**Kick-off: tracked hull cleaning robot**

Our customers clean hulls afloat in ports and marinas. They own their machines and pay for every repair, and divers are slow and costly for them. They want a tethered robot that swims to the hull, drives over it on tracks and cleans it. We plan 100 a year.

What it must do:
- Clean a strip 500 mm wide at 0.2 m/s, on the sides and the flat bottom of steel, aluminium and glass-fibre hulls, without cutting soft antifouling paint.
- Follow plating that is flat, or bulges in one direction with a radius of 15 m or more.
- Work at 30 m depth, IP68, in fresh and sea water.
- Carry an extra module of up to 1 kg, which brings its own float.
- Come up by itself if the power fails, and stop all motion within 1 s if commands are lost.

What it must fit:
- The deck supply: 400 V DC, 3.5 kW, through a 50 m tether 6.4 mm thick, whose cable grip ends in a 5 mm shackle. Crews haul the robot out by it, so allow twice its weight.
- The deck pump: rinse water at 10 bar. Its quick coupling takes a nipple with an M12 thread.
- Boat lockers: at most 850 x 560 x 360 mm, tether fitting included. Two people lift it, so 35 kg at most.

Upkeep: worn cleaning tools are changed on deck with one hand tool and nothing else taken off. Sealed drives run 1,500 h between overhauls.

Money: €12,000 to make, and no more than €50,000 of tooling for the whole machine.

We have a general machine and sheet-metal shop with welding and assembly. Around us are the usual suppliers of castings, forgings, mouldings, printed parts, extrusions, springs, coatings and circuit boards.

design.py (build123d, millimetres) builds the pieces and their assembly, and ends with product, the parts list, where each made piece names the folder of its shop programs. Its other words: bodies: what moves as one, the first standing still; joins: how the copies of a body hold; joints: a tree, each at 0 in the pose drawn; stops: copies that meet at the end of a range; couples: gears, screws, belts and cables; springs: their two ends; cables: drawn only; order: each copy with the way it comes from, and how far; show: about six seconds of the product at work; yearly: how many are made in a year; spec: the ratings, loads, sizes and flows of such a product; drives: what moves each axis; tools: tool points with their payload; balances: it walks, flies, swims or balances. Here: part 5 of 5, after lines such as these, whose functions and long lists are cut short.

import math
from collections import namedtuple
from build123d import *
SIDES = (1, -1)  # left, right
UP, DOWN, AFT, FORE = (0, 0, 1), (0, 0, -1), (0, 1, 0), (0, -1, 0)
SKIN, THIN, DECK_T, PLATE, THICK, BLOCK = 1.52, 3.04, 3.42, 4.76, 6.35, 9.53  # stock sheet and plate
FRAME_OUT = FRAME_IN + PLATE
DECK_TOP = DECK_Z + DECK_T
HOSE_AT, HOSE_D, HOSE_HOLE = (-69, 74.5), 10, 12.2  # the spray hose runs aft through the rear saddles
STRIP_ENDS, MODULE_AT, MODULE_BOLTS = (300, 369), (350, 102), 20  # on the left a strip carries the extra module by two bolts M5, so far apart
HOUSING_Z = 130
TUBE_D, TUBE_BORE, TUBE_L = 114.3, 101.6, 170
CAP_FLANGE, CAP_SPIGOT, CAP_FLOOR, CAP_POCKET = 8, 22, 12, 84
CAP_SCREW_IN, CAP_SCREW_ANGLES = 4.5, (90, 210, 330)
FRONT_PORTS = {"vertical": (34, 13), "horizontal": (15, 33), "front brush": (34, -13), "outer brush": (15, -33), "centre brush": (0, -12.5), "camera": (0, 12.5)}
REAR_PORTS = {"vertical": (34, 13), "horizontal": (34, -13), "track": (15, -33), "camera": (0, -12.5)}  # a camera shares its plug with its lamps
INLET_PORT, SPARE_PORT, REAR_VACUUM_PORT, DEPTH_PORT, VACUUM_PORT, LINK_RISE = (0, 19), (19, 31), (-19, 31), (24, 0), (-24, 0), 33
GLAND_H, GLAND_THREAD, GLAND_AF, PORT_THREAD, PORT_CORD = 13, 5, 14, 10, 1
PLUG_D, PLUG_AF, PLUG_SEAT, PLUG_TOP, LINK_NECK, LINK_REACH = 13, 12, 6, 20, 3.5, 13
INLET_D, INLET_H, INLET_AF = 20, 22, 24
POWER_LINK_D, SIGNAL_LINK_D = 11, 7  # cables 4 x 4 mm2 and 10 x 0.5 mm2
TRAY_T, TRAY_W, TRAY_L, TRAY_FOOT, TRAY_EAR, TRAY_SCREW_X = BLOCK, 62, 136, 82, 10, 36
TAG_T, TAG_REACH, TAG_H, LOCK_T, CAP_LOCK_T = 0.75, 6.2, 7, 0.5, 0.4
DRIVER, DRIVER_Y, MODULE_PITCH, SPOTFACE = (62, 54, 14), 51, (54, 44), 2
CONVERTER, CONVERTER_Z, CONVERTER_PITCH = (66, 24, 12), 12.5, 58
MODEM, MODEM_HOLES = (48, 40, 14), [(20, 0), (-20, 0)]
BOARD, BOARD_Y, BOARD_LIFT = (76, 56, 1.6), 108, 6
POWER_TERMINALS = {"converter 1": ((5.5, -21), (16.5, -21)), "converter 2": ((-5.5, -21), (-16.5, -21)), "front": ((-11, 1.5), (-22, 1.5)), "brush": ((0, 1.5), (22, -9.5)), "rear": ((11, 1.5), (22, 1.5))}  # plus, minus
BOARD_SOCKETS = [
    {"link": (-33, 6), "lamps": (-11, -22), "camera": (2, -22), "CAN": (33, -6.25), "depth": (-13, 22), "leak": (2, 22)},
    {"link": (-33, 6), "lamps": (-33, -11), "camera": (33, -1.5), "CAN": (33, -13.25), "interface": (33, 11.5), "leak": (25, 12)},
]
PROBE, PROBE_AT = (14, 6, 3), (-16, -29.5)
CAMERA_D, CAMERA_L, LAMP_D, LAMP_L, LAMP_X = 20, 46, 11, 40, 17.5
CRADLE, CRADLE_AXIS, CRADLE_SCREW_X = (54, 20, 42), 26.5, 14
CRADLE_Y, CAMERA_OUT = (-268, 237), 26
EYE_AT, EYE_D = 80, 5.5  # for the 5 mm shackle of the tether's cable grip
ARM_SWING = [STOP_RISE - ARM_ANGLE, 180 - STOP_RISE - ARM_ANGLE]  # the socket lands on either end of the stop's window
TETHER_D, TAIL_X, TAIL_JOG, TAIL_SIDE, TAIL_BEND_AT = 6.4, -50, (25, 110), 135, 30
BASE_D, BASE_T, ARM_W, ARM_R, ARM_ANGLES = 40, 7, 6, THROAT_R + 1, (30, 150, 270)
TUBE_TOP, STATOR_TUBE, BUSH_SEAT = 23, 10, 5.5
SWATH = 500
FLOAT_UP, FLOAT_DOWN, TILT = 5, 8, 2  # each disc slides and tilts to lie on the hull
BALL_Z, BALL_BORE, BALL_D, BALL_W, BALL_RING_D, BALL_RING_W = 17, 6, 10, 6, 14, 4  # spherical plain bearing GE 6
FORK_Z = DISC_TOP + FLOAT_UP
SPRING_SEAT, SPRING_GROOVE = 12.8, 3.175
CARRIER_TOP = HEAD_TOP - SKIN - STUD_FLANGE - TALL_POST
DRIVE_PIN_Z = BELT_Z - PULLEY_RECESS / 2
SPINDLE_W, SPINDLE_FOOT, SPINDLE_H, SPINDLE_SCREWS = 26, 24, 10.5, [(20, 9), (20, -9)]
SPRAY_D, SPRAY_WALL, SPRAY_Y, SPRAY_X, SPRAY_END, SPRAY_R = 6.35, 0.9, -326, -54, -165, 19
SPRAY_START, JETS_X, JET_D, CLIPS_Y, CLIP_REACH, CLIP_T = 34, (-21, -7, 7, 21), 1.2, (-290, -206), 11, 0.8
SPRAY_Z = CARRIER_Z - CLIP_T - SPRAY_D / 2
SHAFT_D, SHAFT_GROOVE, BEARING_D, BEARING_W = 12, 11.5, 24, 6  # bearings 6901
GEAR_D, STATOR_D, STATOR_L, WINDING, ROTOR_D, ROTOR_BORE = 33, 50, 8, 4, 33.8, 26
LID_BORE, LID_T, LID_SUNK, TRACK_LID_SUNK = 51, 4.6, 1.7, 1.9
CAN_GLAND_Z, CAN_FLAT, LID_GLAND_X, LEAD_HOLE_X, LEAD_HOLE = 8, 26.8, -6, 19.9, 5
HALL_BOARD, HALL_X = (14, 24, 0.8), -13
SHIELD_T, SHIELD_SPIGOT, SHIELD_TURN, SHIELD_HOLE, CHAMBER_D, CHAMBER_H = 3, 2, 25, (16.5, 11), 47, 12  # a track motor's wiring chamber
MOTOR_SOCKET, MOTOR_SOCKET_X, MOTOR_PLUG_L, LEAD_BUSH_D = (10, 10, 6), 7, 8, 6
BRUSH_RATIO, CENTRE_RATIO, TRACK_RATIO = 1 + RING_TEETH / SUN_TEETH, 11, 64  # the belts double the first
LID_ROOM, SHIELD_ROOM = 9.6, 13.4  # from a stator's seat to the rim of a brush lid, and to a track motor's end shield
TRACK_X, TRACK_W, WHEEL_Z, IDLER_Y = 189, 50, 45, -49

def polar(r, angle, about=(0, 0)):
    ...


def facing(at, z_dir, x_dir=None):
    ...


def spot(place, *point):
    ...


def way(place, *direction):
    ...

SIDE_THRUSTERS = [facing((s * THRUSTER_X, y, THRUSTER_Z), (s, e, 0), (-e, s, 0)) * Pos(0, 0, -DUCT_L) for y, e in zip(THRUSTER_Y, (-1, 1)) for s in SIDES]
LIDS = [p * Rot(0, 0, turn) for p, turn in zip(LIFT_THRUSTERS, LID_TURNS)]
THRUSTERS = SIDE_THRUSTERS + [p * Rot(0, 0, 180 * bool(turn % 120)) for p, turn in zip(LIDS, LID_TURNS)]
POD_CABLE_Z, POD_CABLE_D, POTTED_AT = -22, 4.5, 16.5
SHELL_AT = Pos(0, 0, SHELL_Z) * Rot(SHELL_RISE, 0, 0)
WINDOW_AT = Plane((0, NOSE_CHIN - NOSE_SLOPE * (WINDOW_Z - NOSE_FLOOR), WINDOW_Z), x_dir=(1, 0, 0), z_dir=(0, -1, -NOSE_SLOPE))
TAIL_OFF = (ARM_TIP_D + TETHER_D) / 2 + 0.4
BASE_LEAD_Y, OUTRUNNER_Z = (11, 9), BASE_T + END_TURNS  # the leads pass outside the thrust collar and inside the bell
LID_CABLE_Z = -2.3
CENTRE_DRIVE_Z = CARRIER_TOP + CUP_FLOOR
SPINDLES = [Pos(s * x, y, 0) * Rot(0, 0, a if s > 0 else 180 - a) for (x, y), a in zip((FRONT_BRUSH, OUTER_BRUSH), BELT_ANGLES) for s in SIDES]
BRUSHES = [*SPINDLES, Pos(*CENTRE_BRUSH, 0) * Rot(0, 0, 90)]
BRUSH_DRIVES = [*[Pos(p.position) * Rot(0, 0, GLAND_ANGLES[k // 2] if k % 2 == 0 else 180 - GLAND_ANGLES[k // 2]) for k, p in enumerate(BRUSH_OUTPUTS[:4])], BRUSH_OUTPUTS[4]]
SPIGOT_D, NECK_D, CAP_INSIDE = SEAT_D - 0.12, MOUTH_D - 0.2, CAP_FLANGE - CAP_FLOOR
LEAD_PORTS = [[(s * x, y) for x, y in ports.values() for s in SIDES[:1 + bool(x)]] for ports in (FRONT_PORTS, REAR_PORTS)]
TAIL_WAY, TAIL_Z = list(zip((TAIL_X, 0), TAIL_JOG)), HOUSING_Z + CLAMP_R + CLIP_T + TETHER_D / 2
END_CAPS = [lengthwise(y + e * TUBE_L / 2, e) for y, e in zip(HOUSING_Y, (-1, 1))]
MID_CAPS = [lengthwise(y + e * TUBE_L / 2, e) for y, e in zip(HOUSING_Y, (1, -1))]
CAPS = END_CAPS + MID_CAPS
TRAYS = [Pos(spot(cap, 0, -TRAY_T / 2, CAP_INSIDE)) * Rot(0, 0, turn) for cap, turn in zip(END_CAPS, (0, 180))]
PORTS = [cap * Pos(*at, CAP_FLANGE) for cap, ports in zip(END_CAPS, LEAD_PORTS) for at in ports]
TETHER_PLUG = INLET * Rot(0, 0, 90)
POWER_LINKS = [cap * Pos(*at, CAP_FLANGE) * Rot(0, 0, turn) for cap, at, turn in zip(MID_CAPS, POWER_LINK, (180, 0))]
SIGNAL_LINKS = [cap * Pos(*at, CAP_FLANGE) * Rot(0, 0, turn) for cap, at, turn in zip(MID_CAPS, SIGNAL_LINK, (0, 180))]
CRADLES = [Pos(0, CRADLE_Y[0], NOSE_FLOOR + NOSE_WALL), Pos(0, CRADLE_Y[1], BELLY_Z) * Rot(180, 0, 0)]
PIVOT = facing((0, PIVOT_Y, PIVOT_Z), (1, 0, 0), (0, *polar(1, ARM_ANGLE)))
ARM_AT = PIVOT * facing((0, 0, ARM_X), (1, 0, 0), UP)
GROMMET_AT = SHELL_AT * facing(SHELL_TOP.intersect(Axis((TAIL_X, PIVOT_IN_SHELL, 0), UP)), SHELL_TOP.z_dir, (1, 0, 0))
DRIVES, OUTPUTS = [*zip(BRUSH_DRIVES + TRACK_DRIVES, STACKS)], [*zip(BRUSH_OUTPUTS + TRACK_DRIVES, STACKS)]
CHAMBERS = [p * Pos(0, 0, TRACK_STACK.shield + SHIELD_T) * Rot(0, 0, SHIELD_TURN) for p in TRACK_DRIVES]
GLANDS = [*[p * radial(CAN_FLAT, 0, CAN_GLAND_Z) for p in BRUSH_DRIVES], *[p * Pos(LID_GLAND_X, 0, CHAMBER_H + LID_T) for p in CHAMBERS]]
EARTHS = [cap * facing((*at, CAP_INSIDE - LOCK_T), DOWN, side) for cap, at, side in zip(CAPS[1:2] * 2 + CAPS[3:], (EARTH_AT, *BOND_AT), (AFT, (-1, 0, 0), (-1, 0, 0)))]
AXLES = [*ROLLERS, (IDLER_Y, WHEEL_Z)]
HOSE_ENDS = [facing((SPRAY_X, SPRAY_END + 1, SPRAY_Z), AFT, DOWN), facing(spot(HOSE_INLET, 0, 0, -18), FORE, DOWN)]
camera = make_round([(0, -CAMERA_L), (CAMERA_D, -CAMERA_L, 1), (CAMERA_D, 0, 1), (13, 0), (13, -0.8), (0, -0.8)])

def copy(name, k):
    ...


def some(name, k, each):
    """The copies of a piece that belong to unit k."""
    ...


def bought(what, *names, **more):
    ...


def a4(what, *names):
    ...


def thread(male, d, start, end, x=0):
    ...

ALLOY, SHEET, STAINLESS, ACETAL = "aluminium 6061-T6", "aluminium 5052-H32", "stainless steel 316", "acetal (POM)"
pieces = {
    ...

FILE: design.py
    **a4("swaged hose tail, tube 6.35 to hose 10 x 6", "Hose coupling"),
    **bought("stepless ear clamp 9.4 to 11.9, band 7 x 0.6, stainless", "Hose clamp", material=STAINLESS, finish="stainless steel"),
    **bought("bulkhead quick-coupling nipple M12x1 with tail for hose 10 x 6, for the deck pump's hose", "Hose inlet", material=STAINLESS, finish="stainless steel", threads=[thread(True, 12, -2, -18)]),
}
# Machine screws go in with medium threadlocker, which also keeps salt water out of their threads. The earth studs and the caps' screws go in with
# conductive grease instead, on toothed washers and spots masked from the anodising: they bond tubes and caps to the earth core and to the anodes.
bodies, joins, joints, couples, drives, stops, springs, order = {"frame": []}, [], [], [], [], [], [], []


def hinge(name, members, place, z=0, **more):
    bodies[name] = members
    joints.append({"name": name, "type": "hinge", "on": "frame", "moves": name, "at": spot(place, 0, 0, z), "axis": way(place, *UP), **more})


def put(what, source=None, travel=40):
    return {"put": [what] if isinstance(what, str) else what, **({"from": source, "travel": travel} if source else {})}


def group(name, *steps):
    return {"group": name, "steps": list(steps)}


SIDE_NAMES = ("left", "right")
THRUSTER_NAMES = [f"{end} {side} {kind} thruster" for kind in ("horizontal", "vertical") for end in ("front", "rear") for side in SIDE_NAMES]
BRUSH_NAMES = [*[f"{end} {side} brush" for end in ("front", "outer") for side in SIDE_NAMES], "centre brush"]
TRACK_NAMES = [f"{side} track" for side in SIDE_NAMES]
PROPELLERS = [f"{hand} propeller-{k // 2 + 1}" for k, hand in enumerate(("Right", "Left", "Left", "Right") * 2)]
DUCTS = [*some("Side duct", 0, 4), *some("Front duct", 0, 2), *some("Rear duct", 0, 2)]
SHAFTS = [*some("Brush shaft", 0, 4), "Centre shaft-1", *some("Track shaft", 0, 2)]
QUILLS, DRIVE_PINS = [*some("Quill", 0, 4), "Centre shaft-1"], [*some("Drive pin", 0, 4), "Centre pin-1"]
CAP_NAMES, EARTH_PARTS = ("End cap-1", "Inlet cap-1", "Mid cap-1", "Converter cap-1"), ("washer", "tag", "stud")


def thruster(k):
    """Enters thruster k, and gives the steps that build it."""
    place, name, c = THRUSTERS[k], THRUSTER_NAMES[k], lambda piece: copy(piece, k)
    out, back, bushes = way(place, *UP), way(place, *DOWN), some("Thruster bush", k, 2)
    hinge(name, [c("Magnet bell"), PROPELLERS[k], c("Thrust collar"), c("Thruster clip"), *some("Propeller screw", k, 2)], place, TUBE_TOP / 2)
    drives.append({"joint": name, "by": [c("Thruster stator"), c("Magnet bell")], "rated": 0.4, "peak": 0.55, "speed": 30000, "brake": False})
    joins.extend([[c("Thruster stator"), c("Stator base"), "glue"], *[[bush, c("Stator base"), "press"] for bush in bushes]])
    return group(
        name, put(c("Stator base")), put(c("Thruster stator"), out, 20), put(bushes[0], out, 10), put(bushes[1], back, 10), put(c("Magnet bell"), out), put(c("Thrust collar"), back, 10),
        put(c("Thruster clip"), way(place, *FORE), 12), put(PROPELLERS[k], out, 25), put(some("Propeller screw", k, 2), out, 10), put(DUCTS[k], out, 45),
        *[put(screw, way(place, *polar(1, a), 0), 10) for screw, a in zip(some("Arm screw", k, 3), ARM_ANGLES)],
        put(copy("Thruster pod", k) if k < 4 else copy("Thruster lid", k - 4), back, 15), put(some("Pod screw", k, 2), back, 55),
    )


def gearmotor(k, name, carried):
    """Enters sealed gearmotor k, whose output is the body name, and gives the steps that build it. Its penetrator goes in before any lead is joined."""
    (place, z), c = DRIVES[k], lambda piece: copy(piece, k)
    kind = lambda piece: copy(f"Brush {piece}", k) if k < 4 else f"Centre {piece}-1" if k == 4 else copy(f"Track {piece}", k - 5)
    lid, gland = (copy(f"Brush {piece}", k) if k < 5 else kind(piece) for piece in ("lid", "penetrator"))
    top, nose = way(place, *UP), way(place, *DOWN)
    inner, outer = some("Output inner ring", k, 2), some("Output outer ring", k, 2)
    seals = [c("Shaft seal"), *[copy("Second seal", k - 4)] * (z.seals - 1)]
    journals, pockets = some("Rotor inner ring", k, 2), some("Rotor outer ring", k, 2)
    hinge(name, [SHAFTS[k], *inner, c("Output circlip"), kind("planet carrier"), *carried], place, z.seat + BEARING_W)
    hinge(f"{name} rotor", [c("Rotor shaft"), c("Rotor hub"), c("Magnet ring"), *journals, kind("sun")], place, z.stator + STATOR_L / 2)
    ratio = BRUSH_RATIO if k < 4 else CENTRE_RATIO if k == 4 else TRACK_RATIO
    couples.append({"follows": f"{name} rotor", "drive": name, "ratio": ratio, "between": [kind("sun"), kind("planet carrier")], "unit": True})
    joins.extend([
        *[[part, kind("can"), "press"] for part in (*seals, *outer)], *[[part, SHAFTS[k], "press"] for part in inner],
        [c("Stator"), kind("can"), "glue"], [kind("ring gear"), kind("can"), "glue"], [c("Magnet ring"), c("Rotor hub"), "glue"], [c("Hall board"), c("Windings"), "glue"],
        [c("Gear cover"), kind("ring gear"), "glue"], *[[part, c("Rotor shaft"), "press"] for part in (kind("sun"), c("Rotor hub"), *journals)],
    ])
    sealing, wiring = [put(part, way(GLANDS[k], *UP), 12) for part in (c("Penetrator O-ring"), gland)], []
    if k >= 5:
        shield, bush, socket, plug = (copy(piece, k - 5) for piece in ("End shield", "Lead bush", "Motor socket", "Motor plug"))
        joins.extend([[shield, kind("can"), "press"], [bush, shield, "glue"], [socket, shield, "glue"]])
        wiring = [put(shield, top, 30), put(bush, top, 25), put([socket, plug], top, 25)]
    return group(
        f"{name} drive", put(kind("can")), *sealing * (k < 5),
        group(f"{name} shaft", put(SHAFTS[k]), *[put(list(rings), top, 20) for rings in zip(inner, outer)], put(c("Output circlip"), top, 10)), put(f"@{name} shaft", top, 110),
        *[put(seal, nose, 50) for seal in seals],  # over a fitting sleeve
        put([kind("ring gear"), kind("planet carrier")], top, 70), put(c("Gear cover"), top), put([c("Stator"), c("Windings")], top),
        group(
            f"{name} hub", put(c("Rotor shaft")), put(c("Rotor hub"), top, 15), put(c("Magnet ring"), nose, 15),
            put([journals[0], pockets[0]], nose, 15), put([journals[1], pockets[1]], top, 15), put(kind("sun"), nose, 10),
        ),
        put(f"@{name} hub", top), put(c("Hall board"), top, 25), *wiring,
        group(f"{name} lid", put(lid), put(c("Lid O-ring"), top, 10), *sealing * (k >= 5)), put(f"@{name} lid", top, 25), put(c("Retaining ring"), top, 10),
    )

def brush(k):
    """Enters brush k with its motor and spindle, and gives the steps that put them on the carrier."""
    place, name, c = BRUSHES[k], BRUSH_NAMES[k], lambda piece: copy(piece, k)
    side, liners = way(place, *(AFT if k % 2 else FORE)), [c("Upper liner"), c("Lower liner")]
    turning = [c("Drive collar"), c("Drive fork"), DRIVE_PINS[k], c("Brush spring"), *liners]
    if k < 4:
        motor, pulleys, bushes = f"{name} motor", [c("Brush pulley"), c("Motor pulley")], some("Spindle bush", k, 2)
        hinge(name, [c("Quill"), c("Quill circlip"), pulleys[0], *turning], place, CARRIER_TOP + SPINDLE_H / 2)
        couples.append({"follows": motor, "drive": name, "between": pulleys[::-1], "belt": c("Timing belt")})
        joins.extend([*[[bush, c("Spindle housing"), "press"] for bush in bushes], [c("Pulley pin"), SHAFTS[k], "press"]])
        steps = [
            gearmotor(k, motor, [pulleys[1], c("Pulley pin")]), put(f"@{motor} drive", UP), put(some("Motor screw", k, 3), DOWN), put(pulleys[1], DOWN), put(c("Pulley pin"), side, 22),
            group(f"{name} spindle", put(c("Spindle housing")), put(bushes[0], UP, 15), put(bushes[1], DOWN, 15), put(c("Quill"), DOWN), put(c("Quill circlip"), UP, 10)),
            put(f"@{name} spindle", UP), put(some("Spindle screw", k, 2), DOWN),
        ]
    else:
        joins.append(["Centre bush-1", "Centre cup-1", "press"])
        steps = [put("Centre cup-1", UP), put("Centre bush-1", DOWN), gearmotor(k, name, turning), put(f"@{name} drive", UP, 90), put(some("Centre screw", 0, 3), DOWN)]
    drives.append({"joint": name, "by": [c("Stator"), c("Magnet ring")], "rated": 2.3, "peak": 3.5, "speed": 2700, "brake": False})  # the peak is the controller's current limit
    bodies[f"{name} stem"] = [c("Brush stem"), c("Brush ball"), c("Disc washer"), c("Disc screw")]
    bodies[f"{name} disc"] = [c("Brush disc"), c("Ball race"), c("Bristles")]
    joints.extend([
        {"name": f"{name} float", "type": "slide", "on": name, "moves": f"{name} stem", "at": spot(place, 0, 0, DRIVE_PIN_Z), "axis": UP, "range": [-FLOAT_DOWN, FLOAT_UP]},
        {
            "name": f"{name} rock", "type": "ball", "on": f"{name} stem", "moves": f"{name} disc", "at": spot(place, 0, 0, BALL_Z), "axis": UP,
            "range": {"tilt": [-TILT, TILT], "lean": [-TILT, TILT], "turn": [-0.5, 0.5]}, "after": {f"{name} float": FLOAT_UP / 2},  # on a flat hull its low edge lifts the stem
        },
    ])
    stops.extend([
        {"joint": f"{name} float", "at": -FLOAT_DOWN, "between": [c("Brush stem"), DRIVE_PINS[k]]},
        {"joint": f"{name} float", "at": FLOAT_UP, "between": [c("Brush disc"), c("Drive fork")]},
    ])
    springs.append({"copy": c("Brush spring"), "from": [name, spot(place, 0, 0, FORK_Z)], "to": [f"{name} disc", spot(place, 0, 0, SPRING_SEAT)]})
    joins.extend([[c("Drive fork"), c("Drive collar"), "weld"], *[[part, QUILLS[k], "press"] for part in (DRIVE_PINS[k], *liners)], [c("Ball race"), c("Brush disc"), "press"]])
    joins.append([c("Bristles"), c("Brush disc"), "press"])  # each tuft is driven in with a staple that bites into its hole
    return [
        *steps, *[put(liner, DOWN) for liner in liners],
        group(f"{name} fork", put(c("Drive collar")), put(c("Drive fork"), DOWN, 10), *[put(c("Brush pulley"), UP, 20)] * (k < 4)), put(f"@{name} fork", DOWN),
        put(c("Brush stem"), DOWN, 60), put(DRIVE_PINS[k], side, 35),
    ]


def guard(k):
    """Each half comes up beside the fork, and slides in between it and the belt."""
    halves = [{"put": [copy(half, k)], "path": [way(SPINDLES[k], 0, s * 28, 0), [0, 0, -35]]} for half, s in zip(("Belt guard", "Belt guard mate"), SIDES)]
    return [*halves, put(some("Guard screw", k, 4), DOWN)]


def disc(k):
    """One screw from below holds each disc, so that it is changed with nothing else taken off."""
    name, c = BRUSH_NAMES[k], lambda piece: copy(piece, k)
    aside = group(f"{name} disc", put(c("Brush disc")), put([c("Ball race"), c("Brush ball")], DOWN, 15), put(c("Bristles"), DOWN, 10), put(c("Brush spring"), UP, 15))
    return [aside, put(f"@{name} disc", DOWN, 25), put(c("Disc washer"), DOWN, 15), put(c("Disc screw"), DOWN, 20)]


def track(k):
    s, name, c = SIDES[k], TRACK_NAMES[k], lambda piece: copy(piece, k)
    out, inward, caps = (s, 0, 0), (-s, 0, 0), some("Hub cap", k, 2)
    motor = gearmotor(5 + k, name, [c("Sprocket"), c("Key"), caps[1]])
    drives.append({"joint": name, "by": [copy("Stator", 5 + k), copy("Magnet ring", 5 + k)], "rated": 6, "peak": 7.5, "speed": 288, "brake": False})
    for wheel, (y, z), label in zip([*some("Track roller", k, 6), c("Idler")], AXLES, [*[f"roller {n + 1}" for n in range(6)], "idler"]):
        hinge(f"{name} {label}", [wheel], facing((s * TRACK_X, y, z), inward))
        couples.append({"follows": f"{name} {label}", "drive": name, "between": [wheel, c("Sprocket")], "belt": c("Track belt")})
    floats = some("Track float", k, 2)
    joins.append([c("Track belt"), c("Belt cord"), "overmould"])
    joins.extend([[c("Plate bush"), c("Outer track plate"), "press"], [floats[0], c("Inner track plate"), "glue"], [floats[1], c("Outer track plate"), "glue"]])
    return group(
        name, put(c("Inner track plate")), put(floats[0], out), motor, put(f"@{name} drive", inward, 80), put(some("Flange screw", k, 4), inward), put(c("Key"), DOWN, 10), put(c("Sprocket"), out, 60),
        put([*some("Roller pin", k, 6), c("Idler axle")], out), put(some("Inner pin screw", k, 7), inward), put([*some("Track roller", k, 6), c("Idler")], out, 60),
        group(f"{name} belt", put(c("Belt cord")), {"put": [c("Track belt")], "in_place": "poured"}),
        {"put": [f"@{name} belt"], "in_place": "wound"},  # the endless belt goes over the wheels with the idler slid back
        group(f"{name} cover", put(c("Outer track plate")), put(c("Plate bush"), inward, 10), put(floats[1], inward)), put(f"@{name} cover", out), put(some("Outer pin screw", k, 6), out), put(caps, out),
    )


def housing(h):
    """The tray is wired to its sockets on the bench and slid in; the slack leads that then hang out of the other end are joined to the inner cap."""
    name, c = ("control", "power")[h], lambda piece: copy(piece, h)
    end, mid = way(END_CAPS[h], *UP), way(MID_CAPS[h], *UP)
    first, count = len(LEAD_PORTS[0]) * h, len(LEAD_PORTS[h])
    sockets, seals = ([copy(piece, first + n) for n in range(count)] for piece in ("Lead socket", "Port O-ring"))
    links, link_seals = [c("Power link socket"), c("Signal link socket")], [c("Power O-ring"), c("Signal O-ring")]
    spare_seal, depth_seal, *vacuum_seals = (copy("Port O-ring", len(PORTS) + n) for n in range(4))
    mount = lambda n, side: [put(copy("Motor controller", n), side), put(some("Controller screw", n, 2), side)]
    if h == 0:
        links, link_seals = [*links, "Depth sensor-1", "Vacuum plug-1"], [*link_seals, depth_seal, vacuum_seals[0]]
        earth, units, converters = [], [*mount(0, UP), *mount(1, DOWN), *mount(2, DOWN)], []
    else:
        sockets, seals = [*sockets, "Tether connector-1", "Blanking plug-1", "Vacuum plug-2"], [*seals, "Power O-ring-3", spare_seal, vacuum_seals[1]]
        earth = [put(some(f"Earth {part}", 0, 2), mid) for part in EARTH_PARTS]
        units = [*mount(3, UP), *mount(4, DOWN), put("Tether interface-1", DOWN), put(some("Interface screw", 0, 2), DOWN)]
        converters = [*[put(f"Earth {part}-3", end) for part in EARTH_PARTS], put(some("Bus converter", 0, 2), end), put(some("Converter screw", 0, 4), end)]
    cap = lambda n, out, inward, *fittings: [put(CAP_NAMES[n]), *[put(o_ring, inward) for o_ring in some("Cap O-ring", n, 2)], *[put(parts, out) for parts in fittings], put(copy("Cap anode", n), out)]
    return group(
        name, put(c("Housing tube")), *[put(liner, mid, 170) for liner in some("Clamp liner", h, 2)],
        group(
            f"{name} tray", *cap(h, end, mid, seals, sockets), *earth, put(c("Tray"), mid), put(some("Tray screw", h, 2), mid, 140),
            put(some("Board standoff", h, 4), UP, 8), put(("Controller board-1", "Power board-1")[h], UP, 8), put(some("Board screw", h, 4), UP, 8), *units,
        ),
        put(f"@{name} tray", end, 150),
        group(f"{name} end", *cap(2 + h, mid, end, link_seals, links), put(c("Leak probe"), end), *converters), put(f"@{name} end", mid),
        *[put(part, way(CAPS[n], *polar(1, a), 0), 15) for n in (h, 2 + h) for piece in ("Cap washer", "Cap screw") for part, a in zip(some(piece, n, 3), CAP_SCREW_ANGLES)],
    )


def plug_in(h, *names):
    """Each unit's leads are plugged and locked as soon as it is on, while the cap lies open."""
    listed = [(n, name) for n, ports in enumerate((FRONT_PORTS, REAR_PORTS)) for name, (x, _) in ports.items() for _ in SIDES[:1 + bool(x)]]
    return put([copy("Lead plug", k) for k, (n, name) in enumerate(listed) if n == h and name in names], (FORE, AFT)[h], 10)


def skidded(name, k, travel):
    """A float with its skid, on four standoffs."""
    aside = group(f"{name.lower()} float", put(f"{name} float-1"), put(f"{name} skid-1", DOWN))
    return [put(some("Float standoff", k, 4), DOWN), aside, put(f"@{name.lower()} float", DOWN, travel), put(some("Float washer", k, 4), DOWN), put(some("Float screw", k, 4), DOWN)]


def camera(k):
    look, top = way(CRADLES[k], *FORE), way(CRADLES[k], *UP)
    return group(f"camera {k + 1}", put(copy("Camera cradle", k)), put(some("Insert", k, 3), top, 6), put([copy("Camera", k), *some("Lamp", k, 2)], look, 50), put([copy("Camera screw", k), *some("Lamp screw", k, 2)], top, 15))


def deck(k):
    steps = [put(copy("Deck plate", k))]
    for n in (k, k + 2):
        steps += [thruster(n), put(f"@{THRUSTER_NAMES[n]}", DOWN), put(some("Pad screw", n, 4), UP, 15)]
    for n, end in ((k + 4, "Front"), (k + 6, "Rear")):
        steps += [thruster(n), put(f"@{THRUSTER_NAMES[n]}", UP), put(some(f"{end} foot screw", k, 3), UP)]
    sleeve = put(copy("Lead sleeve", k), way(LIDS[k + 2], *AFT))  # slid along the lead, shrunk on it and bonded down
    return group(f"{SIDE_NAMES[k]} deck", *steps, sleeve, put(copy("Wing float", k), DOWN))


ARM_PARTS, HEAD_FLOATS = ["Tether socket-1", "Tether arm-1"], ["Head float-1", *some("Cheek float", 0, 2)]
BAY_FLOATS = [*some("End bay float", 0, 4), *some("Middle bay float", 0, 2), *some("Rear bay float", 0, 2)]
LEFT, RIGHT, STUDS = (1, 0, 0), (-1, 0, 0), some("Cover stud", 0, 8)
order += [
    put("Belly plate-1"), camera(1), put("@camera 2", DOWN), put(some("Rear cradle screw", 0, 2), UP, 15), put(some("Rear saddle", 0, 2), UP), put(some("Belly screw", 0, 4), DOWN),
    put(some("Hose bush", 0, 2), FORE, 15),
    put("Side plate-1", LEFT, 100), put(some("Frame screw", 0, 10)[4:8], LEFT), put("Front saddle-1", RIGHT), put(some("Frame screw", 0, 10)[:2], LEFT),
    put("Side plate-2", RIGHT, 100), put([*some("Frame screw", 1, 10)[:2], *some("Frame screw", 1, 10)[4:8]], RIGHT),
    group("hose inlet", put("Hose bracket-1"), put("Hose inlet-1", AFT), put("Hose nut-1", FORE, 35)), put("@hose inlet", RIGHT), put(some("Bracket screw", 0, 2), RIGHT), put("Hose clamp-2", FORE, 12),
    put("Module bracket-1", LEFT), put(some("Bracket screw", 1, 2), LEFT),
    housing(0), put("@control", UP, 110), housing(1), put("@power", UP, 110), put("Tether bridge-1", UP, 110), put(some("Frame screw", 0, 10)[2:4], LEFT), put(some("Frame screw", 1, 10)[2:4], RIGHT),
    *[step for k, side in enumerate((UP, DOWN, UP, UP)) for step in (put(copy("Housing clamp", k), side, 70), put(some("Clamp screw", k, 2), side, 50))],
    *[put([copy("Power link plug", h), copy("Signal link plug", h)], side, 8) for h, side in enumerate((AFT, FORE))],
    put(BAY_FLOATS, UP, 100), put("Arm stop-1", UP, 10), put(some("Stop screw", 0, 2), UP, 20),
    *[step for k, side in enumerate((LEFT, RIGHT)) for step in (put(copy("Tether lug", k), side, 10), put(some("Lug screw", k, 2), side, 15))],
    *[step for k, s in enumerate(SIDES) for step in (track(k), put(f"@{TRACK_NAMES[k]}", (s, 0, 0), 60), put(some("Track bolt", k, 4), (-s, 0, 0), 20))],
    *[step for k, side in enumerate((LEFT, RIGHT)) for step in (put(copy("Anode", k), side, 15), put(some("Anode screw", k, 2), side, 20))],
    plug_in(1, "camera", "track"), put(some("Trim weight", 0, 2), UP), put(some("Trim screw", 0, 4), UP),
    *skidded("Belly", 0, 130),
    group(
        "head", put("Brush carrier-1"), put(some("Head hanger", 0, 2), UP), put(some("Hanger screw", 0, 4), DOWN), *[step for k in range(5) for step in brush(k)],
        *[{"put": [belt], "in_place": "wound"} for belt in some("Timing belt", 0, 4)],  # each endless belt goes over its pulleys with the spindle slid in
        *[step for k in range(4) for step in guard(k)],
        group("spray", put("Spray bar-1"), put(some("Spray clip", 0, 2), AFT, 130), put("Hose coupling-1", AFT), put("Spray cap-1", LEFT, 10)), put("@spray", DOWN), put(some("Clip screw", 0, 2), DOWN),
        put(HEAD_FLOATS, UP), *skidded("Bow", 1, 50),
        group("front cover", put("Front cover-1"), put(STUDS[:4], DOWN), put(some("Short standoff", 0, 4), DOWN)), put("@front cover", UP, 45), put(some("Cover screw", 0, 4), DOWN, 15),
        group("head cover", put("Head cover-1"), put(STUDS[4:], DOWN), put(some("Tall standoff", 0, 4), DOWN), put("Head rim-1", UP)), put("@head cover", UP, 90), put(some("Cover screw", 1, 4), DOWN, 15),
    ),
    put("@head", DOWN, 90), *[step for k, side in enumerate((LEFT, RIGHT)) for step in (put(some("Hanger pin", k, 2), side, 15), put(some("Frame screw", k, 10)[8:], side))],
    plug_in(0, "centre brush", "outer brush", "front brush"), put("Hose clamp-1", AFT, 12),
    group("nose", put("Nose fairing-1"), put("Window-1", tuple(WINDOW_AT.z_dir), 10), camera(0), {"put": ["@camera 1"], "path": [[0, 20, 0], [0, 0, 50]]}, put(some("Front cradle screw", 0, 2), DOWN), put(some("Nose float", 0, 2), UP, 50)),
    put("@nose", FORE, 150), put(some("Nose screw", 0, 3), LEFT, 12), put(some("Nose screw", 1, 3), RIGHT, 12), plug_in(0, "camera"),
    *[step for k in (0, 1) for step in (deck(k), put(f"@{SIDE_NAMES[k]} deck", UP, 100), put(some("Deck screw", k, 4), UP))],
    *[plug_in(h, "vertical", "horizontal") for h in (0, 1)],
    put("Tether plug-1", AFT, 25), put(some("Tail clip", 0, 2), UP, 15), put(some("Tail screw", 0, 2), UP, 15),  # the tether's plug is first passed through the shell's slot
    group("shell", put("Shell-1"), put("Float-1", way(SHELL_AT, *DOWN), 60), put([*some("Front post", 0, 2), *some("Rear post", 0, 2)], DOWN, 50), put("Tail grommet-1", LEFT, 30)),
    put("@shell", UP, 90), put(some("Shell screw", 0, 2), DOWN, 170), {"put": some("Shell screw", 1, 2), "path": [[0, 0, -20], [0, 70, 0]]},
    group("tether", put("Tether barrel-1"), *[put(part, way(ARM_AT, *UP), 90) for part in ARM_PARTS]),
    put("@tether", UP, 20),
    *[step for k, (out, inward) in enumerate(((LEFT, RIGHT), (RIGHT, LEFT))) for step in (
        group(f"pivot {k + 1}", put(copy("Pivot screw", k)), put(copy("Friction ring", k), inward, 16)), put(f"@pivot {k + 1}", out, 15),
    )],
    {"put": ["Arm tie-1"], "in_place": "tied"},
    *[step for k in range(5) for step in disc(k)],
]
hinge("tether", ["Tether barrel-1", *ARM_PARTS, "Arm tie-1", *some("Pivot screw", 0, 2), *some("Friction ring", 0, 2)], PIVOT, range=ARM_SWING, holds_by=["Friction ring-1", "Tether lug-1"])
stops += [{"joint": "tether", "at": end, "between": ["Tether socket-1", "Arm stop-1"]} for end in ARM_SWING]
joins += [
    ["Tether arm-1", "Tether socket-1", "weld"], ["Window-1", "Nose fairing-1", "glue"], ["Head rim-1", "Head cover-1", "glue"], *[[foam, "Brush carrier-1", "glue"] for foam in HEAD_FLOATS],
    *[[f"{name} skid-1", f"{name} float-1", "glue"] for name in ("Bow", "Belly")], ["Arm tie-1", "Tether arm-1", "tie"], ["Tail grommet-1", "Shell-1", "glue"],
    *[[strip, copy("Side plate", n % 2), "glue"] for n, strip in enumerate(BAY_FLOATS)], *[[copy(part, k), copy("Deck plate", k), "glue"] for part in ("Wing float", "Lead sleeve") for k in (0, 1)],
    *[[strip, "Nose fairing-1", "glue"] for strip in some("Nose float", 0, 2)],
    ["Float-1", "Shell-1", "glue"], *[[post, "Shell-1", "glue"] for post in (*some("Front post", 0, 2), *some("Rear post", 0, 2))], ["Hose coupling-1", "Spray bar-1", "crimp"], *[[clip, "Spray bar-1", "clamp"] for clip in some("Spray clip", 0, 2)],
    ["Spray cap-1", "Spray bar-1", "weld"], *[[copy("Hose bush", k), copy("Rear saddle", k), "glue"] for k in (0, 1)], *[[copy("Leak probe", h), CAP_NAMES[2 + h], "glue"] for h in (0, 1)], *[[copy("Hanger pin", n), copy("Head hanger", n // 2), "press"] for n in range(4)],
    ["Tether socket-1", "Tether barrel-1", "weld"], *[[stud, "Front cover-1" if k < 4 else "Head cover-1", "weld"] for k, stud in enumerate(STUDS)],
    *[[copy("Clamp liner", k), copy("Housing tube", k // 2), "glue"] for k in range(4)],
    *[[copy("Insert", k), copy("Camera cradle", k // 3), "press"] for k in range(6)],  # knurled, and melted in
]


def cable(d, corners, finish="black rubber", on_arm=0):
    """A cable along straight runs, its corners bent to a little over three diameters; its first on_arm marks swing with the tether's arm."""
    corners = [Vector(*c) for c in corners]
    runs = [b - a for a, b in zip(corners, corners[1:])]
    marks = [(corners[0], runs[0])]
    for corner, before, after in zip(corners[1:], runs, runs[1:]):
        reach = min(3.05 * d * math.tan(math.radians(before.get_angle(after)) / 2), before.length - 0.2, after.length - 0.2)
        marks += [(corner - before.normalized() * reach, before), (corner + after.normalized() * reach, after)]
    marks.append((corners[-1], runs[-1]))
    return {"d": d, "finish": finish, "through": [["tether" if k < on_arm else "frame", [round(v, 2) for v in point], [round(v, 4) for v in run.normalized()]] for k, (point, run) in enumerate(marks)]}


def lead(h, s, name, d, *corners, stand_off=13, beside=(0, 0)):
    """A lead that lies in the water, and ends in its plug on side s of housing h's outer cap."""
    x, y = map(sum, zip((FRONT_PORTS, REAR_PORTS)[h][name], beside))
    return cable(d, [*corners, *[spot(END_CAPS[h], s * SIDES[h] * x, y, CAP_FLANGE + PLUG_TOP + out) for out in (stand_off, 0)]])


def wire(h, d, *corners, finish="black rubber"):
    """A wire in housing h, by the tray's x and y and the height above the axis."""
    return cable(d, [spot(TRAYS[h], x, y, z + TRAY_T / 2) for x, y, z in corners], finish)


def twin(h, *corners):
    """The lamps' two cores, side by side."""
    return [wire(h, LAMP_CORE, *[(x + s * LAMP_CORE / 2, y, z) for x, y, z in corners], finish=colour) for s, colour in zip(SIDES, POLES)]


def into(h, name, z):
    """From height z down into a socket of housing h's board."""
    x, y = BOARD_SOCKETS[h][name]
    return (x, BOARD_Y + y, z), (x, BOARD_Y + y, BOARD_TOP + 6)


def tag(k, out):
    """From earth tag k's barrel straight out, by the power tray's x and y and the height above the axis."""
    return [spot(Pos(0, 0, -TRAY_T / 2) * TRAYS[1].inverse() * EARTHS[k], TAG_REACH, 0, z) for z in (TAG_H - 2, out)]


def lug(name, pole, *on):
    """From a terminal of the power board toward the tray's foot, by steps along y and up."""
    x, y = POWER_TERMINALS[name][pole]
    return [(x, BOARD_Y + y + along, BOARD_TOP + 9 + up) for along, up in ((0, 0), *on)]


# Supply. The deck box sends 400 V DC down the tether through its breaker, insulation monitor and contactor, and its latching stop button opens that
# contactor. Deck box, tether and deck hose are left out: the tether hangs on the arm's eye by a cable grip, and its unloaded tail plugs into the inlet.
#   400 V, 9 A   inlet > a twisted pair of 0.75 mm2 to each bus converter, which has its own fuse; the earth core ends on a stud in the inlet's cap,
#                and a wire of 1.5 mm2 bonds the converters' cap to that cap: 0.01 ohm. Past the tether's plug, 400 V is nowhere outside this housing.
#   48 V, 73 A   both converters, on 6 mm2 > power board > three fused branches on 4 mm2, which take 71 A with every motor at its rating:
#                40 A fuse > red link > controller 1: the four front thrusters, 6.3 A each, 25 A
#                25 A fuse > red link > controller 3: outer brushes > controller 2: front and centre brushes, 3.4 A each, 17 A
#                40 A fuse > controller 4: rear vertical thrusters > controller 5: rear horizontal thrusters, and tracks at 1.6 A each, 28 A
#                Each controller limits its own current; when a brush or track takes its peak, for 2 s at most, the thrusters give way.
#                While the brushes run, the horizontal thrusters are capped at 4.5 A each, so that all motors take 64 A.
#   12 V, 3 A    power board's step-down > tether interface, rear camera and lamps; blue link > controller board > front camera and lamps
#   3.3 V        controller board's regulator > processor, attitude sensor, depth sensor, and both leak probes (the rear one by the blue link)
#   data         inlet > twisted pair > tether interface, which puts the commands on the CAN bus and encodes both pictures
#   video        rear camera > power board; front camera > controller board > blue link > power board; both > tether interface, each on its own pair
#   CAN, enable  controller board > controllers 1, 2, 3; blue link > power board > tether interface and controllers 4, 5. Enable is low unless the
#                processor retriggers the board's monostable, which it does only for a valid command: all motors stop 0.5 s after the last one.
#   Unlike leads have unlike plugs on both boards: JST GH of 2 ways for a leak probe, 4 for the depth sensor, 5 for a camera, 6 for the motor
#   controllers and 8 for the tether interface; JST PH of 2 ways for the lamps and 10 for the link.
#   Each gearmotor's lead carries three phases and its Hall board's five cores; thrusters are sensorless. There are no brakes or fans.
MOTOR_CABLE, SIGNAL_CABLE, JUMPER, BRUSH_LEAD, THRUSTER_LEAD, FLEX = 4, 3, 2, 1.3, 1.7, 0.2
BUS_CORE, BRANCH_CORE, SUPPLY_PAIR, EARTH_CORE, LAMP_CORE = 3.8, 3.2, 4, 2.4, 1.2  # over their PTFE: 6 mm2, 4 mm2, 2 x 0.75 mm2, 1.5 mm2, 0.25 mm2
EARTH_COLOUR, TRIO_R = "green and yellow rubber", SIGNAL_CABLE / math.sqrt(3)  # three leads enter a camera's plug
GLAND_END, PHASES, POLES = CAN_FLAT - GLAND_THREAD, [(polar(1, 120 * k), f"{colour} rubber") for k, colour in enumerate(("red", "black", "blue"))], ("red rubber", "black rubber")
ON_DECK, BOARD_TOP, DRIVER_MID, DRIVER_TOP = DECK_TOP + 3, TRAY_T / 2 + BOARD_LIFT + BOARD[2], (TRAY_T + DRIVER[2]) / 2, TRAY_T / 2 + DRIVER[2]
DRIVER_FRONT, DRIVER_SIDE, FAR_FLOOR = DRIVER_Y - DRIVER[1] / 2, DRIVER[0] / 2, TUBE_L + 2 * CAP_INSIDE
NEAR_END, FAR_END, CONVERTER_TOP = PORT_THREAD - CAP_FLOOR, FAR_FLOOR + CAP_FLOOR - PORT_THREAD, FAR_FLOOR - CONVERTER[2]  # the sockets' inner ends
cables = []
for k, s in enumerate(SIDES):  # in the water
    front, rear = (spot(SIDE_THRUSTERS[n], 0, POTTED_AT, POD_CABLE_Z) for n in (k, k + 2))
    lid = lambda n, r: spot(LIDS[n], 0, r, LID_CABLE_Z)
    gland = lambda n, r: spot(BRUSH_DRIVES[n], r, 0, CAN_GLAND_Z)
    low, track_lead = CARRIER_TOP + CAN_GLAND_Z, lambda out: spot(GLANDS[5 + k], 0, 0, out)
    lamps = [spot(p, s * LAMP_X, LAMP_L - CAMERA_OUT, CRADLE_AXIS) for p in CRADLES]
    cables += [
        lead(0, s, "horizontal", MOTOR_CABLE, front, (*front[:2], ON_DECK), (s * 42, front[1], ON_DECK), stand_off=20),
        lead(1, s, "horizontal", MOTOR_CABLE, rear, (*rear[:2], ON_DECK), (s * 58, rear[1], ON_DECK), (s * 57, 290, ON_DECK), (s * 54, 337, 132)),
        lead(0, s, "vertical", MOTOR_CABLE, lid(k, POTTED_AT), lid(k, 72), (s * 58, -167, 146)),
        lead(1, s, "vertical", MOTOR_CABLE, lid(k + 2, POTTED_AT), lid(k + 2, 88), (s * 54, 340, 160), stand_off=16),
        lead(0, s, "front brush", MOTOR_CABLE, gland(k, GLAND_END), gland(k, 48), (gland(k, 48)[0], -167, low)),
        lead(0, s, "outer brush", MOTOR_CABLE, gland(k + 2, GLAND_END), gland(k + 2, 76), (s * 15, -167, low + 6)),
        lead(1, s, "track", MOTOR_CABLE, track_lead(1 - LID_T), track_lead(35), (s * 26, 337, track_lead(0)[2])),
        lead(0, s, "camera", SIGNAL_CABLE, lamps[0], (lamps[0][0], -220, lamps[0][2]), beside=polar(TRIO_R, -30)),
        lead(1, s, "camera", SIGNAL_CABLE, lamps[1], (lamps[1][0], 208, lamps[1][2]), (s * 36.5, 208, lamps[1][2]), (s * 36.5, 320, lamps[1][2]), (s * 3, 334, 60), stand_off=10, beside=polar(TRIO_R, -30)),
    ]
backs = [spot(p, 0, CAMERA_L - CAMERA_OUT, CRADLE_AXIS) for p in CRADLES]
cables += [
    lead(0, 1, "centre brush", MOTOR_CABLE, spot(BRUSH_DRIVES[4], GLAND_END, 0, CAN_GLAND_Z), (0, -167, CENTRE_DRIVE_Z + CAN_GLAND_Z)),
    lead(0, 1, "camera", SIGNAL_CABLE, backs[0], (0, -220, backs[0][2]), beside=(0, TRIO_R)),
    lead(1, 1, "camera", SIGNAL_CABLE, backs[1], (0, 200, backs[1][2]), (-40, 200, backs[1][2]), (-40, 327, backs[1][2]), (0, 338, 60), stand_off=14, beside=(0, TRIO_R)),
    *[
        cable(d, [spot(p, x, 0, GLAND_H + LINK_NECK + d / 2) for p, x in ((a, LINK_REACH), (a, LINK_REACH + 35), (b, LINK_REACH + 35), (b, LINK_REACH))], colour)
        for (a, b), d, colour in ((POWER_LINKS, POWER_LINK_D, "red rubber"), (SIGNAL_LINKS, SIGNAL_LINK_D, "blue rubber"))
    ],
    cable(HOSE_D, [spot(HOSE_ENDS[0], 0, 0, 0), (SPRAY_X, SPRAY_END + 28, SPRAY_Z), (HOSE_AT[0], -70, HOSE_AT[1]), spot(HOSE_ENDS[1], 0, 0, 0)]),
]
on_arm = [spot(ARM_AT, *polar(TAIL_OFF + out, TAIL_SIDE), z) for out, z in ((-0.4, EYE_AT), (0.6, TAIL_BEND_AT))]
into_plug = [spot(TETHER_PLUG, x, 0, INLET_H + LINK_NECK + TETHER_D / 2) for x in (TAIL_Z - HOUSING_Z - INLET_PORT[1], LINK_REACH)]
cables.append(cable(TETHER_D, [*on_arm, spot(GROMMET_AT, 0, 0, 21), (*spot(GROMMET_AT, 0, 0, -21)[:2], TAIL_Z), *[(x, y, TAIL_Z) for x, y in TAIL_WAY], *into_plug], on_arm=3))
for h, ports in enumerate((FRONT_PORTS, REAR_PORTS)):  # from the motors' sockets to their controllers
    for name, (x, z) in ports.items():
        near = math.copysign(min(abs(z), DRIVER_TOP - 2), z)
        run = [(x, BOARD_Y - 18, z), (x, BOARD_Y - 18, -DRIVER_TOP)] if name == "outer brush" else [(x, 3.5, z), (0.8 * x, DRIVER_FRONT - 5.5, near), (0.8 * x, DRIVER_FRONT, near)]
        cables += [wire(h, MOTOR_CABLE, *[(s * u, v, w) for u, v, w in ((x, NEAR_END, z), *run)]) for s in SIDES[:1 + bool(x)] if name != "camera"]
for k, (s, colour) in enumerate(zip(SIDES, POLES)):  # 48 V and 400 V; each wire to an inner cap doubles back, so that the cap comes 50 mm off
    (front_x, _), (brush_x, _) = POWER_TERMINALS["front"][k], POWER_TERMINALS["brush"][k]
    cables += [
        wire(0, BRANCH_CORE, (s * 3, FAR_END, -30), (s * 3, 142, -30), (s * 36, 118, -26), (s * 42, 98, -DRIVER_MID), (s * 42, 40, -DRIVER_MID), (s * 42, 40, DRIVER_MID), (s * 42, 70, DRIVER_MID), (s * DRIVER_SIDE, 70, DRIVER_MID), finish=colour),
        wire(0, BRANCH_CORE, (s * 3, FAR_END, -36), (s * 3, 92, -36), (s * 24, 92, -36), (s * 24, 120, -36), (s * 24, 120, -DRIVER_TOP), finish=colour),
        wire(0, BRANCH_CORE, *[(s * 11, y, -z) for y, z in ((92, DRIVER_TOP), (92, 29), (68, 29), (68, DRIVER_TOP))], finish=colour),
        wire(1, BRANCH_CORE, *lug("front", k, (-14, 0), (-14, 20), (25, 20)), (-1 - 3 * k, 150, 36), (-1 - 3 * k, FAR_END, 36), finish=colour),
        wire(1, BRANCH_CORE, *lug("brush", k, (-14, 0), (-14, 20), (25, 20)), (1 + 3 * k, 150, 31), (1 + 3 * k, FAR_END, 31), finish=colour),
        wire(1, BRANCH_CORE, *lug("rear", k, (-4, 0), (-16, 8), (-37, 8), (-37, DRIVER_TOP - BOARD_TOP - 9)), finish=colour),
        wire(1, BRANCH_CORE, *[(s * x, 52, z) for x, z in ((DRIVER_SIDE, DRIVER_MID), (42, DRIVER_MID), (42, -DRIVER_MID), (DRIVER_SIDE, -DRIVER_MID))], finish=colour),
        wire(1, SUPPLY_PAIR, (s * 3, NEAR_END, INLET_PORT[1]), (s * 3, 3, INLET_PORT[1]), (s * 3, 22, 27), (s * 3, 52, 27), (s * 41, 52, 21), (s * 41, 25, 21), (s * 41, 25, -20), (s * 41, 60, -20), (s * 48, 80, -4), (s * 48, 122, s * 4), (s * 26, 143, s * 7), (s * 26, CONVERTER_TOP, s * 7), finish="orange rubber"),
        *[
            wire(1, BUS_CORE, *lug(f"converter {k + 1}", pole, (back, 0)), (s * x, BOARD_Y - 21 + back, 21.5), (s * x, 96, z), (s * x, 124, s * z), (s * end, 141, s * z), (s * end, CONVERTER_TOP, s * z), finish=POLES[pole])
            for pole, back, x, z, end in ((0, -22, 44, 16, 20), (1, -16, 41, 20, 26))
        ],
    ]
for h, leak_x in enumerate((2, 25)):  # signals
    cables += [
        wire(h, JUMPER, (-PROBE_AT[0], FAR_FLOOR - PROBE[2], PROBE_AT[1]), (-PROBE_AT[0], 146, PROBE_AT[1]), (46, 134, -6), (40, 130, 27), (39, 100, 27), (leak_x, 100, 27), *into(h, "leak", 27)),
        wire(h, JUMPER, *reversed(into(h, "CAN", 26)), (26, 76, 26), (26, 76, DRIVER_TOP)),
        wire(h, JUMPER, *[(-x, 33, z) for x, z in ((DRIVER_SIDE, 7), (37.5, 7), (37.5, -7), (DRIVER_SIDE, -7))]),
    ]

cables += [
    wire(0, JUMPER, *[(-27, y, -z) for y, z in ((72, DRIVER_TOP), (72, 25.5), (87, 25.5), (87, DRIVER_TOP))]),
    wire(0, SIGNAL_CABLE, *[(1.5, y, FRONT_PORTS["camera"][1]) for y in (NEAR_END, 3)], (1.5, 20, 29), *into(0, "camera", 29)),
    *twin(0, *[(-2, y, FRONT_PORTS["camera"][1]) for y in (NEAR_END, 3)], (-9, 17, 25), *into(0, "lamps", 25)),
    wire(0, MOTOR_CABLE, (0, FAR_END, LINK_RISE), (0, 89, LINK_RISE), (-33, 89, 32), *into(0, "link", 32), finish="blue rubber"),
    wire(0, JUMPER, (-DEPTH_PORT[0], FAR_FLOOR, 0), (-DEPTH_PORT[0], 143, 0), (-26, 143, 26), (-26, 100, 26), (-13, 100, 26), *into(0, "depth", 26)),
    wire(1, MOTOR_CABLE, (0, FAR_END, -LINK_RISE), (0, 150, -LINK_RISE), (-36, 83, -17), (-38, 76, 16), (-35, 103, 35), *into(1, "link", 24), finish="blue rubber"),
    wire(1, SIGNAL_CABLE, *[(1.5, y, REAR_PORTS["camera"][1]) for y in (NEAR_END, 3)], (3, 24, -26), (35, 48, -22), (38, 67, 1), (37, 92, 30), *into(1, "camera", 27)),
    *twin(1, *[(-2, y, REAR_PORTS["camera"][1]) for y in (NEAR_END, 3)], (-4, 22, -23), (-35, 34, -22), (-38, 42, -9), *into(1, "lamps", 31)),
    wire(1, SIGNAL_CABLE, *reversed(into(1, "interface", 28)), (36, 139, 28), (36, 145, -DRIVER_MID), (16, 145, -DRIVER_MID), (16, BOARD_Y + MODEM[1] / 2, -DRIVER_MID)),
    wire(1, JUMPER, *[(0, y, INLET_PORT[1] + 4) for y in (NEAR_END, 1)], (-4, 11, 31), (-15, 20, 29), (-33, 36, 20), (-36, 78, -DRIVER_MID), (-18, 83, -DRIVER_MID), (-18, BOARD_Y - MODEM[1] / 2, -DRIVER_MID), finish="white rubber"),
    wire(1, EARTH_CORE, *[(0, y, INLET_PORT[1] - 4) for y in (NEAR_END, 15)], *reversed(tag(0, 15)), finish=EARTH_COLOUR),
    wire(1, EARTH_CORE, *tag(1, 12), (-21, 30, -38), (-8, 50, -44), (-8, 120, -44), (8, 120, -44), (8, 75, -44), (8, 75, -28), (8, 132, -28), (-8, 132, -43), *reversed(tag(2, 18)), finish=EARTH_COLOUR),
]
for p, z in DRIVES[:5]:  # in a brush's can the Hall board's flat lead lies in the groove in the stator's back
    top, pad, back = z.stator + STATOR_L + WINDING + HALL_BOARD[2] / 2, HALL_BOARD[0] / 2 - HALL_X, STATOR_D / 2 - 1.4
    down, under = LEAD_HOLE_X + 1.9, z.stator - WINDING - 0.5
    behind = [(GLAND_END + 1, 0, CAN_GLAND_Z + 1.5), (down, 0, CAN_GLAND_Z + 1.5), (down, 0, under), (back, 0, under), (back, 0, top), (pad, 0, top)]
    cables.append(cable(FLEX, [spot(p, *point) for point in behind], "orange plastic"))
for p in CHAMBERS:  # a track motor's leads come up through the end shield to their socket; the penetrator's lead lies coiled behind its plug
    (x, y), mid, under = SHIELD_HOLE, MOTOR_SOCKET[2] / 2, STATOR_L + WINDING - SHIELD_ROOM - SHIELD_T
    socket_back, plug_back = MOTOR_SOCKET_X + MOTOR_SOCKET[0] / 2, MOTOR_SOCKET_X - MOTOR_SOCKET[0] / 2 - MOTOR_PLUG_L
    coil = [(LID_GLAND_X, 0), (14, 0), (14, -19), (-16, -19), (-16, y), (plug_back, y)]
    runs = [
        (SIGNAL_CABLE, [(LID_GLAND_X, 0, CHAMBER_H + 1), *[(*at, mid) for at in coil]], "black rubber"),
        (FLEX, [(x, y - 6, under + 0.5), (x, y - 2.2, under + 0.5), (x, y - 2.2, mid), (socket_back, y - 2.2, mid)], "orange plastic"),
        *[(BRUSH_LEAD, [(x + u, y + v, under), (x + u, y + v, mid + u), (socket_back, y + v, mid + u)], colour) for (u, v), colour in PHASES],
    ]
    cables += [cable(d, [spot(p, *corner) for corner in corners], colour) for d, corners, colour in runs]
for (u, v), colour in PHASES:
    for p, z in DRIVES[:5]:
        cables.append(cable(BRUSH_LEAD, [spot(p, GLAND_END + 2, v, CAN_GLAND_Z - u), spot(p, LEAD_HOLE_X + u, v, CAN_GLAND_Z - u), spot(p, LEAD_HOLE_X + u, v, z.stator - WINDING)], colour))
    for p, z in [*[(p, POD_CABLE_Z) for p in SIDE_THRUSTERS], *[(p, LID_CABLE_Z) for p in LIDS]]:
        rise = [(BASE_LEAD_Y[0] + u, z + u), *[(BASE_LEAD_Y[0] + u, 0)] * (z == POD_CABLE_Z), (BASE_LEAD_Y[1] - 0.3 + u, OUTRUNNER_Z)]
        cables.append(cable(THRUSTER_LEAD, [spot(p, v, *at) for at in ((POTTED_AT, z + u), *rise)], colour))

# The vertical thrusters press the robot on, and the horizontal ones push it ahead.
SPINS = {name: (-1 if propeller.startswith("Right") else 1) * (-1 if k < 2 else 1) for k, (name, propeller) in enumerate(zip(THRUSTER_NAMES, PROPELLERS))}
product = {
    "name": "Tracked hull cleaning robot",
    "yearly": 100,
    "pieces": pieces,
    "bodies": bodies,
    "joins": joins,
    "joints": joints,
    "stops": stops,
    "couples": couples,
    "springs": springs,
    "drives": drives,
    "tools": [{"on": "Module bracket-1", "at": [FRAME_OUT + DECK_T, *MODULE_AT], "payload_kg": 1}],  # an extra module, which brings its own float
    "balances": True,  # it swims
    "cables": cables,
    "order": order,
    "show": [
        {"move": {"tether": 30, **{name: 1080 * spin for name, spin in SPINS.items()}, **{f"{name} float": FLOAT_UP - 1 for name in BRUSH_NAMES}}, "seconds": 1.5},
        {"move": {
            "tether": -15, **{name: 3960 * spin for name, spin in SPINS.items()}, **{f"{name} float": 0 for name in BRUSH_NAMES},
            **{name: 2160 * (-1) ** k for k, name in enumerate(BRUSH_NAMES)}, **{name: -720 * s for name, s in zip(TRACK_NAMES, SIDES)},
        }, "seconds": 4.5, "steady": True},
    ],
    "spec": {
        "grams": 31000,
        "size": [SWATH, 748, None], "volts": 400, "watts": 3500, "ip": 68,
        "loads": [
            {"on": "Tether arm-1", "newtons": 610, "way": way(ARM_AT, *UP), "at": spot(ARM_AT, 0, 0, EYE_AT)},  # twice that weight, lifted out of the water
            {"on": "Tether arm-1", "newtons": 305, "way": LEFT, "at": spot(ARM_AT, 0, 0, EYE_AT)},  # hauled in from one side
            {"joint": "left track", "newton_metres": 7.5}, {"joint": "front left brush", "newton_metres": 3.5},
        ],
        "flows": [{"of": "water", "bar": 10, "in": [SPRAY_X, SPRAY_END + 10, SPRAY_Z], "out": [JETS_X[0], SPRAY_Y, SPRAY_Z - SPRAY_D / 2 + 0.4], "bore": 1}],
    },
}
